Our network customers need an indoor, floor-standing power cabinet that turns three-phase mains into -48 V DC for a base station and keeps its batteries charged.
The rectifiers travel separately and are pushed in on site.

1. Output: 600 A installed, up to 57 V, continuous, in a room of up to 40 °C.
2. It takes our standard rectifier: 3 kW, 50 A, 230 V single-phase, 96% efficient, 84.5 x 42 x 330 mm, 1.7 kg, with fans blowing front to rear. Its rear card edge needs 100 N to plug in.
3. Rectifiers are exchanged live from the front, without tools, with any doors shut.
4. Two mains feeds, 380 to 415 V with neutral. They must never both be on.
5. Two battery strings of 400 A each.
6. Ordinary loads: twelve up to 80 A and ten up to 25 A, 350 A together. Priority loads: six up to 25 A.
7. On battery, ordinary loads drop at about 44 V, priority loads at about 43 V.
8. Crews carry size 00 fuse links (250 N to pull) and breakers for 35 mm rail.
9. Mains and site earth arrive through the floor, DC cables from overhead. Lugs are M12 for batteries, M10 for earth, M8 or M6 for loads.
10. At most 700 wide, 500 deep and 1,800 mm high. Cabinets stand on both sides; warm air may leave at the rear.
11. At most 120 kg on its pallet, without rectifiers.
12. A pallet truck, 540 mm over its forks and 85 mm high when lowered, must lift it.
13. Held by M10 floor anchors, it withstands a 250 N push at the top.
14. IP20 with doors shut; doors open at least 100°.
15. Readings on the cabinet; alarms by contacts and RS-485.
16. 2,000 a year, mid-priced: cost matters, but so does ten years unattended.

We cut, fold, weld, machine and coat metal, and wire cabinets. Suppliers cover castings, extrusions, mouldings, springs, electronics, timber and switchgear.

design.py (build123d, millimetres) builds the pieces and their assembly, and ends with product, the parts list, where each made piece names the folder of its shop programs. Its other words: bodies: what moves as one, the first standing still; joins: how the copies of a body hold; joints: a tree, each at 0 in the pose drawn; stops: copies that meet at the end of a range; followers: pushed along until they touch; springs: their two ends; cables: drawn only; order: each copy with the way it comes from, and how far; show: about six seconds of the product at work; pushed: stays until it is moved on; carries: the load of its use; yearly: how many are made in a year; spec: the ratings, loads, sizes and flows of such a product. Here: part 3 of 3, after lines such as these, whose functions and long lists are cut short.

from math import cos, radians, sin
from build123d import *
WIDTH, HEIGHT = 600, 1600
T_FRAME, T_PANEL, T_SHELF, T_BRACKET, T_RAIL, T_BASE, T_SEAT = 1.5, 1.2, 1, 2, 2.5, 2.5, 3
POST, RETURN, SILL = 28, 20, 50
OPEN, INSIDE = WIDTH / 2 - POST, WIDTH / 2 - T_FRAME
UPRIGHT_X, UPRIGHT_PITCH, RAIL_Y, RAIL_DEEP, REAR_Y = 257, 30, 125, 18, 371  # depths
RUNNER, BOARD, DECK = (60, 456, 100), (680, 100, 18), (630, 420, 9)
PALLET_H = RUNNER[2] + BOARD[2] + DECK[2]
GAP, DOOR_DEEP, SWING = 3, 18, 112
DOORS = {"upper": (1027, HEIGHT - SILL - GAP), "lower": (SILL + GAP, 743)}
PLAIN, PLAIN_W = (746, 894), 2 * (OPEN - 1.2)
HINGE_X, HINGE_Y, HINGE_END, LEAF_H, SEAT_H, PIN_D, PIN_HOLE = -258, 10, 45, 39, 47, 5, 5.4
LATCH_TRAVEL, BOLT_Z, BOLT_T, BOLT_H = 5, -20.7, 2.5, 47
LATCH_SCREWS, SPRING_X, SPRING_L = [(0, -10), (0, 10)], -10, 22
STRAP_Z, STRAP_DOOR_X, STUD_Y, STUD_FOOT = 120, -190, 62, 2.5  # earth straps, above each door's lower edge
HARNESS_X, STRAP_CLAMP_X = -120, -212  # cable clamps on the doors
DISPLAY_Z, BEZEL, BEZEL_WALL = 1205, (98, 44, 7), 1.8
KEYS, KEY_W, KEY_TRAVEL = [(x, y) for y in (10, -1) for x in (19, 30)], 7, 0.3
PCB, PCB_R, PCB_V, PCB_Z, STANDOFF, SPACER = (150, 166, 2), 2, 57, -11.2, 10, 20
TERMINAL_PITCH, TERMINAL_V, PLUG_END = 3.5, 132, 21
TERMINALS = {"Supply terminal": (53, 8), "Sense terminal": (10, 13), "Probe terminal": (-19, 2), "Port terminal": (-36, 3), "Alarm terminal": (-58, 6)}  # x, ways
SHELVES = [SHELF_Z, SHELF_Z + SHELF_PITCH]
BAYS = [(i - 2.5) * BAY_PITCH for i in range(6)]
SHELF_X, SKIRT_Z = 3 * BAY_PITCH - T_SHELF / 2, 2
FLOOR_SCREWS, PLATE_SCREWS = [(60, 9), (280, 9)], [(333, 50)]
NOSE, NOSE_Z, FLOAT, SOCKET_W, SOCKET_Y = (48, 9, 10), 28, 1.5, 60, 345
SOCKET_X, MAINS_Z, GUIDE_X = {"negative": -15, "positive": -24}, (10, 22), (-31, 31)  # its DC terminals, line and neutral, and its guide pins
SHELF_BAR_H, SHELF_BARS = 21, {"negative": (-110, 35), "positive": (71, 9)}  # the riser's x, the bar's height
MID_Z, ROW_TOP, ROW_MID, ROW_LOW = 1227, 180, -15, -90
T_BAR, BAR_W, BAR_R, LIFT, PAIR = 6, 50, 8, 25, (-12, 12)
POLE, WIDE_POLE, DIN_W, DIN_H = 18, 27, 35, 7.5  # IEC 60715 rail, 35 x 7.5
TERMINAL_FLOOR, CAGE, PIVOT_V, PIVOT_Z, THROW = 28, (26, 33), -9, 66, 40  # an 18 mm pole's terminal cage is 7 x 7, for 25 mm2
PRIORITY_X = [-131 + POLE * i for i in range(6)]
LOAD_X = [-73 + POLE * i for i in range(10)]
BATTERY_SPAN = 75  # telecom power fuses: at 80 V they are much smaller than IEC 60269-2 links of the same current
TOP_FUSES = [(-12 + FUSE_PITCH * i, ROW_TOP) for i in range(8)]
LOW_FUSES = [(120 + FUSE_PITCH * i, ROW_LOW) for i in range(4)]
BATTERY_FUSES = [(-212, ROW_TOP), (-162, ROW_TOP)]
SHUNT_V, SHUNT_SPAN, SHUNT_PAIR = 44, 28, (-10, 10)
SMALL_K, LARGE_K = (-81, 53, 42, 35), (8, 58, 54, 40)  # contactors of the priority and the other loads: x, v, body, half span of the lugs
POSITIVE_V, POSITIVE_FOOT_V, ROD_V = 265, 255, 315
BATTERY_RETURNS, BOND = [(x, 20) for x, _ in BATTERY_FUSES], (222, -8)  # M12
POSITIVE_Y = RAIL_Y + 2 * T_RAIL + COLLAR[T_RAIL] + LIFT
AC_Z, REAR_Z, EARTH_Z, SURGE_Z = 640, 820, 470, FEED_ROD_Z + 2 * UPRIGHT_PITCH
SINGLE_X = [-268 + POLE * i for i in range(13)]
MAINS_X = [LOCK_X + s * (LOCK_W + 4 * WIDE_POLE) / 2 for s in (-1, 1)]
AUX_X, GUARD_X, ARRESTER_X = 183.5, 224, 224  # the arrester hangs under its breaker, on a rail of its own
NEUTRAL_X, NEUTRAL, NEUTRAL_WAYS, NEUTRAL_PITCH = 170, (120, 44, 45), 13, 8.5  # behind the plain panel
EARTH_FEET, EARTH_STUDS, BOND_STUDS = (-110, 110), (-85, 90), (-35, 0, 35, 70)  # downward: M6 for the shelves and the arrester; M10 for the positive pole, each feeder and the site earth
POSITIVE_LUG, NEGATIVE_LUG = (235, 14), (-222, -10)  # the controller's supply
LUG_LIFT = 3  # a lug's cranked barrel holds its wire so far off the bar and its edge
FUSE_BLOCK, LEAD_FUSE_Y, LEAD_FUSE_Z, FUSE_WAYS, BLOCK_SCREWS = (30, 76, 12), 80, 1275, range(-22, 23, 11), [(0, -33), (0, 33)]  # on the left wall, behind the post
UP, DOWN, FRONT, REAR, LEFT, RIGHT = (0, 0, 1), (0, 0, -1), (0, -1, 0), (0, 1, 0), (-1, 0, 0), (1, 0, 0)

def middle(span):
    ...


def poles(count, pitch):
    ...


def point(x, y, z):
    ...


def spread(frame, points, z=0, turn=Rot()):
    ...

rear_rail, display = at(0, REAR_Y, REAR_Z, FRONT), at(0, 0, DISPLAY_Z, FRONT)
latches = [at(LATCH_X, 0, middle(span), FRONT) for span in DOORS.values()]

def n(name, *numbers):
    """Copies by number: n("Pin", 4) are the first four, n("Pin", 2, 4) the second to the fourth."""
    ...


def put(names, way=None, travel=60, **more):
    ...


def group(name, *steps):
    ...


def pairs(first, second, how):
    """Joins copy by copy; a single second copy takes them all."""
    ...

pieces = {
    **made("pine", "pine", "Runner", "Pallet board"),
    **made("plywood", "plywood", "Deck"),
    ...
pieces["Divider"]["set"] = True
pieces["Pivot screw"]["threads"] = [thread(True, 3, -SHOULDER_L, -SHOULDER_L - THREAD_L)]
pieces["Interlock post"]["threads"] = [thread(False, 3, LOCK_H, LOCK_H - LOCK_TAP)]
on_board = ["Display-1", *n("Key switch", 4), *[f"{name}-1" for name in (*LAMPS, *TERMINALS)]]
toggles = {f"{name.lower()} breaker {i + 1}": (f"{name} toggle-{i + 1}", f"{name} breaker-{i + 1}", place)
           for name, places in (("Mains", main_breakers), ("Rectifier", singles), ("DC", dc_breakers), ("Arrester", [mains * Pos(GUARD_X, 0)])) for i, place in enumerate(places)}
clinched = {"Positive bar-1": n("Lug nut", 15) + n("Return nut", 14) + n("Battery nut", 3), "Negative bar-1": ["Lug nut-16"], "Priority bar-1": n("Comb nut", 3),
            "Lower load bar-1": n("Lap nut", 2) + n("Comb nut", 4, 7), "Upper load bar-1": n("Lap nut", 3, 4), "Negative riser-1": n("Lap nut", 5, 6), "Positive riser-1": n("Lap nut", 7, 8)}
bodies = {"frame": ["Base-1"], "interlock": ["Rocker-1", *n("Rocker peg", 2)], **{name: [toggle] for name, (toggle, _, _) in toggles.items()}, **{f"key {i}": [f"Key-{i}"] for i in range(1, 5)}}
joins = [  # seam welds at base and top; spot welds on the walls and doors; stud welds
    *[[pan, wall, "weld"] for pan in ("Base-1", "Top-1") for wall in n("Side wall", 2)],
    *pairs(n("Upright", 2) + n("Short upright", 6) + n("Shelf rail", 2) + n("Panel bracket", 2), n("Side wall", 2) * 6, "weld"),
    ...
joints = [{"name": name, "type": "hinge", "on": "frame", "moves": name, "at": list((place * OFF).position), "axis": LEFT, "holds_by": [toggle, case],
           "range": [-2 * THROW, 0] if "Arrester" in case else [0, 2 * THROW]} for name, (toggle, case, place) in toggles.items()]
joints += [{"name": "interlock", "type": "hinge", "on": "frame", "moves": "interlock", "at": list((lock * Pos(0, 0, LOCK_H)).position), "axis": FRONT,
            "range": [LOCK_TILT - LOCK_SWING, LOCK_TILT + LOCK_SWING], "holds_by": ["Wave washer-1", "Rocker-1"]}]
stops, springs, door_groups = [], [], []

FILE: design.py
for i, (door, latch) in enumerate(zip(DOORS, latches), 1):
    leaf, two = f"{door.title()} door-1", (2 * i - 1, 2 * i)
    bodies[f"{door} door"] = [leaf, *n("Hinge leaf", *two), f"Spring seat-{i}", f"Earth stud-{2 + i}", f"Earth nut-{2 + i}", f"Cable clamp-{i}"]
    bodies[f"{door} latch"] = [f"Latch pull-{i}", f"Latch bolt-{i}", *n("Latch screw", *two)]
    joins += pairs([*n("Hinge leaf", *two), f"Spring seat-{i}", f"Earth stud-{2 + i}"], [leaf], "weld") + [[f"Cable clamp-{i}", leaf, "glue"]]
    # The bolt holds the door shut; once open, it swings freely
    joints += [{"name": f"{door} door", "type": "hinge", "on": "frame", "moves": f"{door} door", "at": point(HINGE_X, HINGE_Y, middle(DOORS[door])), "axis": DOWN,
                "range": [0, SWING], "after": {f"{door} latch": LATCH_TRAVEL}, "holds_by": [f"Latch bolt-{i}", "Side wall-2"]},
               {"name": f"{door} latch", "type": "slide", "on": f"{door} door", "moves": f"{door} latch", "at": list(latch.position), "axis": LEFT, "range": [0, LATCH_TRAVEL]}]
    stops += [{"joint": f"{door} door", "at": 0, "between": [leaf, f"Bumper-{2 * i}"]}, {"joint": f"{door} door", "at": SWING, "between": [leaf, "Side wall-1"]},
              *[{"joint": f"{door} latch", "at": x, "between": [f"Latch pull-{i}", leaf]} for x in (0, LATCH_TRAVEL)]]
    seats = [list((latch * Pos(x, 0, BOLT_Z - BOLT_T / 2)).position) for x in (SPRING_X - SPRING_L, SPRING_X)]
    springs += [{"copy": f"Latch spring-{i}", "from": [f"{door} door", seats[0]], "to": [f"{door} latch", seats[1]]}]
    door_groups += [[put([leaf]), put([*n("Hinge leaf", *two), f"Spring seat-{i}", f"Earth stud-{2 + i}", *(n("Standoff", 4) if i == 1 else [])], REAR),
                     put([f"Latch pull-{i}"], FRONT), group(f"{door} bolt", put([f"Latch bolt-{i}"]), put([f"Latch spring-{i}"], LEFT)), put([f"@{door} bolt"], REAR),
                     put([*n("Latch screw", *two), f"Earth nut-{2 + i}", f"Cable clamp-{i}"], REAR)]]
bodies["upper door"] += ["Large badge-1", "Small badge-1", "Bezel-1", *n("Bezel screw", 2), *n("Standoff", 4), "Controller board-1", *on_board,
                         *n("Board spacer", 4), "Controller cover-1", *n("Cover screw", 4), "Cable clamp-3"]
# A finger holds a key down, and the dome in its switch returns it
joints += [{"name": f"key {i}", "type": "slide", "on": "upper door", "moves": f"key {i}", "at": list(place.position), "axis": REAR, "range": [0, KEY_TRAVEL],
            "holds_by": "hand"} for i, place in enumerate(spread(display, KEYS, PCB_Z), 1)]

FAR = 450
order = [  # Frame, doors and rocker are powder coated between welding and fitting, and the wires go in before the panels close
    put(["Runner-1"]), put(["Pallet board-1"], UP), put(["Runner-2"], DOWN), put(["Pallet board-2"], UP), put(n("Pallet screw", 8), UP), put(["Deck-1"], UP), put(n("Anchor bolt", 4), DOWN, 45),
    group("left wall", put(["Side wall-1"]), put(["Upright-1", "Short upright-1", "Short upright-5", "Shelf rail-1", "Panel bracket-1", *n("Hinge seat", 4), *n("Earth stud", 2), *n("Standoff", 5, 6)], RIGHT),
          put(["Short upright-3"], path=[[0, -20, 0], [80, 0, 0]])),
    group("right wall", put(["Side wall-2"]), put(["Upright-2", "Short upright-2", "Short upright-6", "Shelf rail-2", "Panel bracket-2", *n("Door stop", 4), *n("Bar stud", 2)], LEFT),
          put(["Short upright-4"], path=[[0, -20, 0], [-80, 0, 0]])),
    group("frame", put(["Base-1"]), put(["@left wall"], UP), put(["@right wall"], UP), put(["Top-1"], UP),
          put(n("Grommet", 10) + n("Battery grommet", 4) + n("Feeder grommet", 3), UP), put(n("Bumper", 4), FRONT)),
    put(["@frame"], UP), put(n("Anchor nut", 4), UP),
    *[group(bar, put([bar]), put([nut for nut in held if nut != "Battery nut-3"], REAR), *[put(["Battery nut-3"], FRONT)] * (bar == "Positive bar-1")) for bar, held in clinched.items()],
    *[group(f"plate {i}", put([f"Connector plate-{i}"]), put(n("Bay connector", 6 * i - 5, 6 * i), REAR), put(n("Guide pin", 12 * i - 11, 12 * i), FRONT)) for i in (1, 2)],
    *[group(f"{pole} bar {i}", put([f"{pole.title()} shelf bar-{i}"]), put(n("Riser stud", 4 * k + 2 * i - 1, 4 * k + 2 * i), FRONT)) for k, pole in enumerate(SHELF_BARS) for i in (1, 2)],
    *[group(f"shelf {i}", put([f"Shelf floor-{i}"]), put(n("Flange nut", 6 * i - 5, 6 * i - 3), REAR, 10), put(n("Flange nut", 6 * i - 2, 6 * i), FRONT, 10),
            put(n("Side nut", 4 * i - 3, 4 * i - 2), RIGHT, 10), put(n("Side nut", 4 * i - 1, 4 * i), LEFT, 10),
            put([f"Shelf strip-{i}"], FRONT), put(n("Strip screw", 3 * i - 2, 3 * i), FRONT), put(n("Divider", 5 * i - 4, 5 * i), UP),
            put([f"Shelf lid-{i}"], UP, 80), put([f"@plate {i}"], REAR), put(n("Plate screw", 3 * i - 2, 3 * i), REAR),
            *[put([f"@{pole} bar {i}"], REAR) for pole in SHELF_BARS], put(n("Connector screw", 6 * i - 5, 6 * i) + n("Connector screw", 6 * i + 7, 6 * i + 12), REAR)) for i in (1, 2)],
    group("subrack", put(["@shelf 1"]), put(["Left cheek-1"], LEFT), put(["Right cheek-1"], RIGHT), put(["@shelf 2"], UP, 80), put(n("Cheek screw", 6), LEFT), put(n("Cheek screw", 7, 12), RIGHT)),
    put(["@subrack"], FRONT, FAR), put(n("Foot screw", 4), path=[[0, 0, -400], [0, -FAR, 0]]), put(n("Bar spacer", 4), REAR),
    put(n("Insulator washer", 2), REAR, FAR), put(n("Insulator", 3, 4), REAR, FAR),
    put(["@Positive bar-1"], REAR, FAR), put(["@Negative riser-1"], REAR, FAR), put(["@Positive riser-1"], REAR, FAR),
    put(n("Riser nut", 8) + n("Insulator bolt", 3, 4) + ["Battery bolt-7"], REAR, FAR), put(n("Lap bolt", 7, 8) + n("Lug bolt", 15) + n("Return bolt", 14) + n("Battery bolt", 5, 6), FRONT, FAR),
    put(["Middle rail-1"], path=[[0, 0, 40], [0, -FAR, 0]]), put(["Upper rail-1", "Lower rail-1", "Mains rail-1", "Tie rod-1", "Tie rod-3"], FRONT, FAR),
    *[put(names, path=[[0, -50, 0], [0, 0, -320], [0, -FAR, 0]]) for names in (["Tie rod-2", "Neutral DIN rail-1"], n("Rail screw", 13, 14) + n("Rod screw", 3, 4), ["Neutral block-1"], n("End clamp", 3, 4))],
    put(["Priority DIN rail-1", "Load DIN rail-1", "Arrester DIN rail-1"], FRONT, FAR),
    put(["Left DIN rail-1"], path=[[0, -20, 0], [30, 0, 0], [0, -FAR, 0]]), put(["Right DIN rail-1"], path=[[0, -20, 0], [-30, 0, 0], [0, -FAR, 0]]),
    put(n("Rail screw", 12) + n("Rail screw", 15, 16) + n("Rod screw", 2) + n("Rod screw", 5, 6) + n("DIN screw", 8) + n("Insulator", 2), FRONT),
    *[put([f"End clamp-{i}"], path=[[0, -8, 0], [x, 0, 0], [0, -FAR, 0]]) for i, x in ((1, 50), (2, -50))], put(n("End clamp", 5, 6), FRONT, FAR),
    group("contactors", put(["Contactor bracket-1"]), *[put([f"{name} contactor-1", f"{name} contactor coil-1"], FRONT) for name in ("Battery", "Load")], put(n("Contactor screw", 4), REAR)),
    put(["@contactors"], path=[[0, -2, 0], [0, 0, 32], [0, -FAR, 0]]), put(n("Bracket screw", 2), FRONT, FAR),
    group("earth", put(["Earth bar-1"]), put(n("Lug stud", 2) + n("Bond stud", 4), RIGHT)), put(["@earth"], LEFT),
    put(n("Bond nut", 6) + n("Earth nut", 5, 6), LEFT), put(n("Earth nut", 2), RIGHT),
    put(["Lead fuse block-1"], RIGHT), put(n("Block screw", 2) + n("Lead fuse", 5), RIGHT),
    put(n("Fuse base", 12) + n("Battery fuse base", 2) + ["Interlock post-1"], FRONT, FAR),
    put(n("Base screw", 28), FRONT, FAR), put(n("Post screw", 2), REAR, FAR),
    put(["Rectifier breaker-1", "Rectifier toggle-1"], path=[[0, -8, 0], [40, 0, 0], [0, -FAR, 0]]), put(["Surge arrester-1"], FRONT, FAR),
    put(["Arrester breaker-1", "Arrester toggle-1"], path=[[0, -8, 0], [-50, 0, 0], [0, -FAR, 0]]),
    put(["Rectifier breaker-2", "Rectifier toggle-2"], path=[[0, -8, 0], [40, 0, 0], [0, -FAR, 0]]),
    *[put([case, toggle], FRONT, FAR) for toggle, case, _ in toggles.values() if case not in [*n("Rectifier breaker", 2), "Arrester breaker-1"]], put(["Auxiliary contact-1"], FRONT, FAR),
    put(["Comb bar-1"], path=[[0, 0, 14], [40, 0, 0], [0, -FAR, 0]]),
    group("rocker", put(["Rocker-1"]), put(n("Rocker peg", 2), REAR)), put(["@rocker"], FRONT), put(["Wave washer-1"], FRONT), put(["Pivot screw-1"], FRONT),
    *[put([f"@{name} bar-1"], FRONT, FAR) for name in ("Lower load", "Upper load", "Priority", "Negative")], put(n("Battery bar", 2), FRONT, FAR),
    put(n("Shunt", 2), path=[[0, 2, 0], [0, 0, 4], [0, FAR, 0]]),
    group("link", put(["Load link-1"]), put(["Link sleeve-1"], UP, 120)), put(["@link"], FRONT, FAR),
    put(n("Lap bolt", 6) + n("Insulator bolt", 2) + n("Terminal bolt", 36) + n("Battery bolt", 4) + ["Lug bolt-16"], FRONT, FAR),
    put(["Load comb-1"], path=[[0, 0, 12], [0, -FAR, 0]]), put(["Priority comb-1"], path=[[0, 0, -12], [0, -FAR, 0]]), put(n("Comb screw", 7), FRONT, FAR),
    put(n("Fuse link", 12) + n("Battery fuse link", 2), FRONT, FAR),
    group("plain panel", put(["Plain panel-1"]), put(n("Panel pin", 2), UP)),
    put(["@plain panel"], turn={"at": point(0, 0, PLAIN[1]), "axis": LEFT, "angle": 25}, path=[[0, 0, -10], [0, -60, 0]]), put(n("Panel screw", 2), FRONT),
    group("controller", put(["Controller board-1"]), *[put([f"Key switch-{i}", f"Key-{i}"], FRONT) for i in range(1, 5)], put([c for c in on_board if "Key" not in c], FRONT)),
    group("upper door", *door_groups[0], put(["Large badge-1", "Small badge-1", "Bezel-1"], FRONT), put(n("Bezel screw", 2), REAR), put(["@controller"], REAR),
          put(n("Board spacer", 4), REAR), put(["Controller cover-1"], REAR), put(n("Cover screw", 4) + ["Cable clamp-3"], REAR)),
    group("lower door", *door_groups[1]),
    *[put([f"@{door} door"], turn={"at": point(OPEN, RETURN, 0), "axis": UP, "angle": 6}, path=[[-12, 0, 0], [0, -150, 0]]) for door in DOORS],
    put(["Hinge pin-1", "Hinge pin-3"], path=[[0, 0, 55], [30, 0, 0], [0, 0, -55], [0, FAR, 0]]),
    *[put([f"Hinge pin-{i}"], path=[[0, 0, -55], [30, 0, 0], [0, 0, z], [0, FAR, 0]]) for i, z in ((2, -375), (4, -200))], put(n("Hinge clip", 4), RIGHT, 30),
    put(["Rear panel-1"], REAR), put(n("Rear screw", 10), REAR),
]


def wire(d, colour, *stops):
    """Stops are (x, y, z, heading) on the frame, or (x, y, z, heading, body)."""
    # Lugs, ferrules and ties are left off
    return {"d": d, "finish": f"{colour} rubber", "through": [[stop[4] if stop[4:] else "frame", point(*stop[:3]), stop[3]] for stop in stops]}


def tap(x, end, heading):
    """The upper (1) or lower (-1) terminal of a pole in the mains row."""
    return x, CAGE_Y, AC_Z + end * TERMINAL_FLOOR, heading


def surge_tap(x, end, heading):
    """The same on the arrester: phases and neutral above, earth below."""
    return x, CAGE_Y + T_RAIL, SURGE_Z + end * TERMINAL_FLOOR, heading


def on_earth(v, d):
    """The lug of a wire d thick, on a stud of the earth bar."""
    return INSIDE - STUD_FOOT - T_BAR - LUG_LIFT - d / 2, STUD_Y + (12 if v in BOND_STUDS else 7), EARTH_Z - v, FRONT


def lead(i):
    """From way i of the controller's terminal blocks, along the door and across its hinge in a slack loop."""
    x = [x + d for x, ways in TERMINALS.values() for d in poles(ways, TERMINAL_PITCH)][i]
    z, d, y = DISPLAY_Z + TERMINAL_V + PLUG_END, 2 * ((20 - i) // 2), 5.5 + 2 * (i % 2)
    return [(x, -PCB_Z - 4, z - 2, UP, "upper door"), (x - 25, y, z + 12 + d, LEFT, "upper door"), (HARNESS_X - 8, y, z + 12 + d, LEFT, "upper door"),
            (-225, y + 20, z - 55 + d, (-1, 0.5, -2), "upper door"), (y - 252, 40, z - 140 + d, (-1, 1, 0))]


def inward(i):
    """Past the left upright, to behind the bars."""
    z = LEAD_FUSE_Z + 20 - 1.6 * i
    return [(-262, 104, z, (1, 2, 0)), (-238, 118, z, (1, 1, 0)), (-215, 190, z, RIGHT)]


BLUE, EARTH, BUS_Y, CAGE_Y = "#2b8fd8", "green and yellow", RAIL_Y - LIFT, RAIL_Y - middle(CAGE)
live = ["black"] * 3 + [BLUE]  # three phases and neutral
feeds, guard, arrester = [[x + d for d in poles(4, WIDE_POLE)] for x in MAINS_X], *[[x + d for d in poles(4, POLE)] for x in (GUARD_X, ARRESTER_X)]
neutral_y, neutral_z = REAR_Y - LIFT, REAR_Z + UPRIGHT_PITCH
cables = [  # The installer brings both mains feeders and the site earth in through the base; batteries, loads, alarm lines and the battery's NTC probe through the top
    *[wire(7, live[i], tap(a + 3, 1, UP), ((a + b) / 2, 90 + 7 * i, AC_Z + 88, RIGHT), tap(b - 3, 1, DOWN)) for i, (a, b) in enumerate(zip(*feeds))],
    *[wire(6, live[i], tap(a + 3, 1, UP), ((a + b) / 2, 90 + 7 * i, AC_Z + 80, RIGHT), tap(b, 1, DOWN)) for i, (a, b) in enumerate(zip(feeds[1], guard))],
    *[wire(7, "black", tap(a - 3, 1, UP), (a - 15, 130 + 7 * i, AC_Z + 62, (-1, 1, 0)), (b + 25, 140 + 7 * i, AC_Z + 47, LEFT), (b, RAIL_Y - 20, AC_Z + 47, FRONT))
      for i, (a, b) in enumerate(zip(feeds[0], (SINGLE_X[6], SINGLE_X[4], SINGLE_X[2])))],
    *[wire(5, live[i], tap(a, -1, DOWN), surge_tap(b, 1, DOWN)) for i, (a, b) in enumerate(zip(guard, arrester))],
    wire(7, BLUE, tap(feeds[0][3] - 3, 1, UP), (100, 200, 770, (0.5, 1, 0.3)), (NEUTRAL_X - NEUTRAL[0] / 3, neutral_y, neutral_z - 40, UP),
         (NEUTRAL_X - NEUTRAL[0] / 3, neutral_y, neutral_z - 9, UP)),
    wire(5, EARTH, surge_tap(arrester[3], -1, DOWN), (264, 98, SURGE_Z - 60, RIGHT), (276, 100, SURGE_Z - 18, UP), on_earth(EARTH_STUDS[1], 5)),
    wire(19, EARTH, (BOND[0], POSITIVE_Y + T_BAR + LUG_LIFT + 19 / 2, MID_Z + POSITIVE_V + BOND[1] - 12, DOWN), (250, 250, 1300, (0.2, 0.6, -1)), (282, 356, 1040, DOWN), (282, 356, 890, DOWN),
         (278, 300, 700, (0, -0.3, -1)), on_earth(BOND_STUDS[0], 19)),  # 120 mm2: it earths the positive pole, and outlasts both battery fuses
    *[wire(4, EARTH, (SHELF_X + 4.5, PLATE_SCREWS[0][0] + 5, z + PLATE_SCREWS[0][1], RIGHT), (x, 335, z, DOWN), (x, 335, 880, DOWN), (x, 260, 720, (0, -0.5, -1)),
           on_earth(EARTH_STUDS[0], 4)) for x, z in zip((272, 278), SHELVES)],  # earth each shelf's connector plate, and with it the guide pins
    *[wire(4, EARTH, (STRAP_DOOR_X - 7, 5, span[0] + STRAP_Z, LEFT, f"{door} door"), (STRAP_CLAMP_X - 7, 6, span[0] + STRAP_Z, LEFT, f"{door} door"),
           (-240, 25, span[0] + STRAP_Z - 25, (0, 1, -3), f"{door} door"), (-252, 50, span[0] + STRAP_Z - 70, (-1, 1, 0)), (-INSIDE + 4, STUD_Y, span[0] + STRAP_Z - 7, UP))
      for door, span in DOORS.items()],  # each door's earth strap hangs in a slack loop behind the hinge
]
for i, (z, x) in enumerate((z, x - SOCKET_W / 2) for x in BAYS for z in SHELVES):  # line and neutral of each bay; the first breaker, behind the hinge, is the spare
    gap, way = x - 5 - 5 * (i % 2), NEUTRAL_X + poles(NEUTRAL_WAYS, NEUTRAL_PITCH)[i]
    rise, across = gap, [[], []]
    if i == 1:  # to keep off the connector plate's flange, this pair rises on the right of the bay below and crosses between the shelves
        gap, rise = x - 5, x + SOCKET_W + 7
        across = [[(rise, y, z - 24, UP), (rise - 13, y, z - 11, LEFT), (gap + 12, y, z - 11, LEFT)] for y in (336, 340)]
    cables += [wire(4, "black", tap(SINGLE_X[i + 1], -1, DOWN), (SINGLE_X[i + 1] + 8, 125, AC_Z - 52, REAR), (rise, 305, 800, (0, 0.5, 1)), (rise, 336, 885, UP),
                    *across[0], (gap, 336, z, UP), (x + 2, SOCKET_Y - 7, z + MAINS_Z[0], RIGHT)),
               wire(4, BLUE, (way, neutral_y, neutral_z + 9, UP), (max(middle((way, rise)), way - 30), 339 - i, 884, LEFT), (rise, 340, 892, UP),
                    *across[1], (gap, 340, z + 12, UP), (x + 2, SOCKET_Y - 7, z + MAINS_Z[1], RIGHT))]
CAN_Y, CAN_Z = (326, 328), [z + NOSE_Z + 8.8 for z in SHELVES]
cables += [wire(1.5, colour, (BAYS[0], y, CAN_Z[1], RIGHT), (BAYS[-1] + 12, y, CAN_Z[1], RIGHT), (BAYS[-1] + 33, y, middle(CAN_Z), DOWN),
                (BAYS[-1] + 12, y, CAN_Z[0], LEFT), (BAYS[0], y, CAN_Z[0], LEFT)) for y, colour in zip(CAN_Y, ("black", BLUE))]  # one pair, looped through every bay connector
on_positive = [(150, 200, MID_Z + 240, (1, 0, 0.5)), (POSITIVE_LUG[0] - 20, 175, MID_Z + POSITIVE_V + 38, FRONT), (POSITIVE_LUG[0], POSITIVE_Y - LUG_LIFT - 1, MID_Z + POSITIVE_V + POSITIVE_LUG[1] + 6, DOWN)]
to_mains = [(-284, 345, 1100, DOWN), (-284, 345, 820, DOWN), (0, 220, AC_Z + 90, RIGHT)]
remote = [(ARRESTER_X + x, RAIL_Y + T_RAIL - 12, SURGE_Z - 46, UP) for x in (24, 30)]
over, under = MID_Z + ROW_TOP + 46, MID_Z + ROW_LOW - 44

# The sense leads of the battery fuses end in a resistor of 47 k. Those of the two load groups tap every load terminal that they pass,
# each through such a resistor and a diode; these lie in the lugs' sleeves and are left off
targets = [on_positive, [(-252, 98, MID_Z + 3, (1, -0.2, -1)), (NEGATIVE_LUG[0] - 7, BUS_Y - T_BAR - LUG_LIFT - 1, MID_Z + NEGATIVE_LUG[1], RIGHT)],  # supply
           *[[(x + d, 185, MID_Z + v + 45, FRONT), (x + d, 150, MID_Z + v + w / 2 - 3, DOWN)] for x, v, w, _ in (SMALL_K, LARGE_K) for d in (-5, 0, 5)],  # coils
           [*to_mains, (AUX_X, 150, AC_Z + 58, FRONT), tap(AUX_X, 1, DOWN)], [*to_mains, (176, 155, AC_Z - 80, DOWN), (176, 112, SURGE_Z - 25, DOWN), (230, 112, SURGE_Z - 65, RIGHT), remote[1]],  # the arrester and its breaker
           [(PRIORITY_X[0] - 6, 170, over, FRONT), (PRIORITY_X[0], CAGE_Y, over, RIGHT), (PRIORITY_X[-2], CAGE_Y, over, RIGHT), (PRIORITY_X[-1], CAGE_Y, MID_Z + ROW_TOP + TERMINAL_FLOOR, DOWN)],
           [(-30, 170, over, FRONT), (TOP_FUSES[0][0], BUS_Y - 1, over + 14, RIGHT), (TOP_FUSES[-1][0], BUS_Y - 1, over + 14, RIGHT), (275, 110, MID_Z + 150, DOWN), (275, 110, under + 20, DOWN),
            (LOW_FUSES[-1][0], BUS_Y - 1, under - 16, LEFT), (LOW_FUSES[0][0], BUS_Y - 1, under - 16, LEFT), (LOAD_X[-1], CAGE_Y, under, LEFT), (LOAD_X[1], CAGE_Y, under, LEFT),
            (LOAD_X[0], CAGE_Y, MID_Z + ROW_LOW - TERMINAL_FLOOR, UP)],
           *[[(x + s * 23, 150, over, FRONT), (x + s * 23, BUS_Y - 2, over + 12, UP), (x + s * 12, BUS_Y - 1, MID_Z + v + BATTERY_SPAN, (-s, 0, 0))] for (x, v), s in zip(BATTERY_FUSES, (1, -1))],
           on_positive,  # the bus voltage has a lead of its own
           *[[(x, BUS_Y + 12, MID_Z + SHUNT_V + s * 20, FRONT)] for x, _ in BATTERY_FUSES for s in (-1, 1)],
           *[[(BAYS[0], y + 4, CAN_Z[1] + 35, DOWN), (BAYS[0], y, CAN_Z[1], DOWN)] for y in CAN_Y]]
cables += [wire(1.5, "black", tap(AUX_X, -1, DOWN), (179, 110, SURGE_Z - 25, DOWN), (226, 109, SURGE_Z - 62, RIGHT), remote[0])]
fused = dict(zip((15, 16, 17, 18, 1), reversed(FUSE_WAYS)))  # each lead that taps the -48 V bars without a resistor passes the fuse block

for i, end in enumerate(targets):
    colour = BLUE if i % 2 else "black"
    if i in fused:
        front, back = [(STANDOFF + 8 - INSIDE, LEAD_FUSE_Y + s * FUSE_BLOCK[0] / 2, LEAD_FUSE_Z + fused[i], REAR) for s in (-1, 1)]
        cables += [wire(1.5, colour, *lead(i), front), wire(1.5, colour, back, *(inward(i) if i > 1 else []), *end)]
    else:
        cables += [wire(1.5, colour, *lead(i), *inward(i), *end)]

product = {
    "name": "Telecom DC power rectifier cabinet, -48 V 600 A",
    "yearly": 2000,
    "pieces": pieces, "bodies": bodies, "joins": joins, "joints": joints, "stops": stops, "springs": springs, "order": order, "cables": cables,
    "spec": {"size": [BOARD[0], RUNNER[1], HEIGHT + PALLET_H], "volts": 400, "watts": 36000, "ip": 20,
             "mates": [["Base-1", "floor anchors M10"], ["Load DIN rail-1", "IEC 60715 devices"], ["Mains breaker-1", "mains feeder 400 V"],
                       ["Shelf floor-1", "rectifier module 84.5 x 42 x 330"]],
             "air": {"in": FRONT, "watts": 1500, "rise": 15},  # moved by the fans of the rectifiers, which travel apart
             "amps": {"Positive bar-1": 600, "Negative bar-1": 600, "Positive riser-1": 600, "Negative riser-1": 600, "Negative shelf bar-1": 300, "Positive shelf bar-1": 300,
                      "Battery bar-1": 500, "Upper load bar-1": 400, "Load link-1": 400, "Lower load bar-1": 400, "Priority bar-1": 200},
             "loads": [{"on": "Upper rail-1", "newtons": 250, "way": FRONT},  # a size 00 fuse link is pulled
                       {"on": "Bay connector-9", "newtons": 100, "way": REAR}]},  # a rectifier is plugged in; no mains part is bare, and the DC bars stay under 60 V
    "carries": [{"on": [f"Shelf floor-{i}"], "newtons": 100} for i in (1, 2)],  # six rectifiers of 1.7 kg
    "followers": [{"joint": "interlock", "between": [f"Rocker peg-{i}", f"Mains toggle-{i}"], "pushed": True} for i in (1, 2)],
    "show": [{"move": {"upper latch": LATCH_TRAVEL, "lower latch": LATCH_TRAVEL}, "seconds": 0.5},
             {"move": {"upper door": 105, "lower door": 105}, "seconds": 2},
             {"move": {"upper latch": 0, "lower latch": 0, "mains breaker 2": 2 * THROW}, "seconds": 1},
             {"move": {name: 2 * THROW for name in toggles if name.startswith(("rectifier", "dc"))}, "seconds": 1},
             {"light": True, "seconds": 1.5}],
}
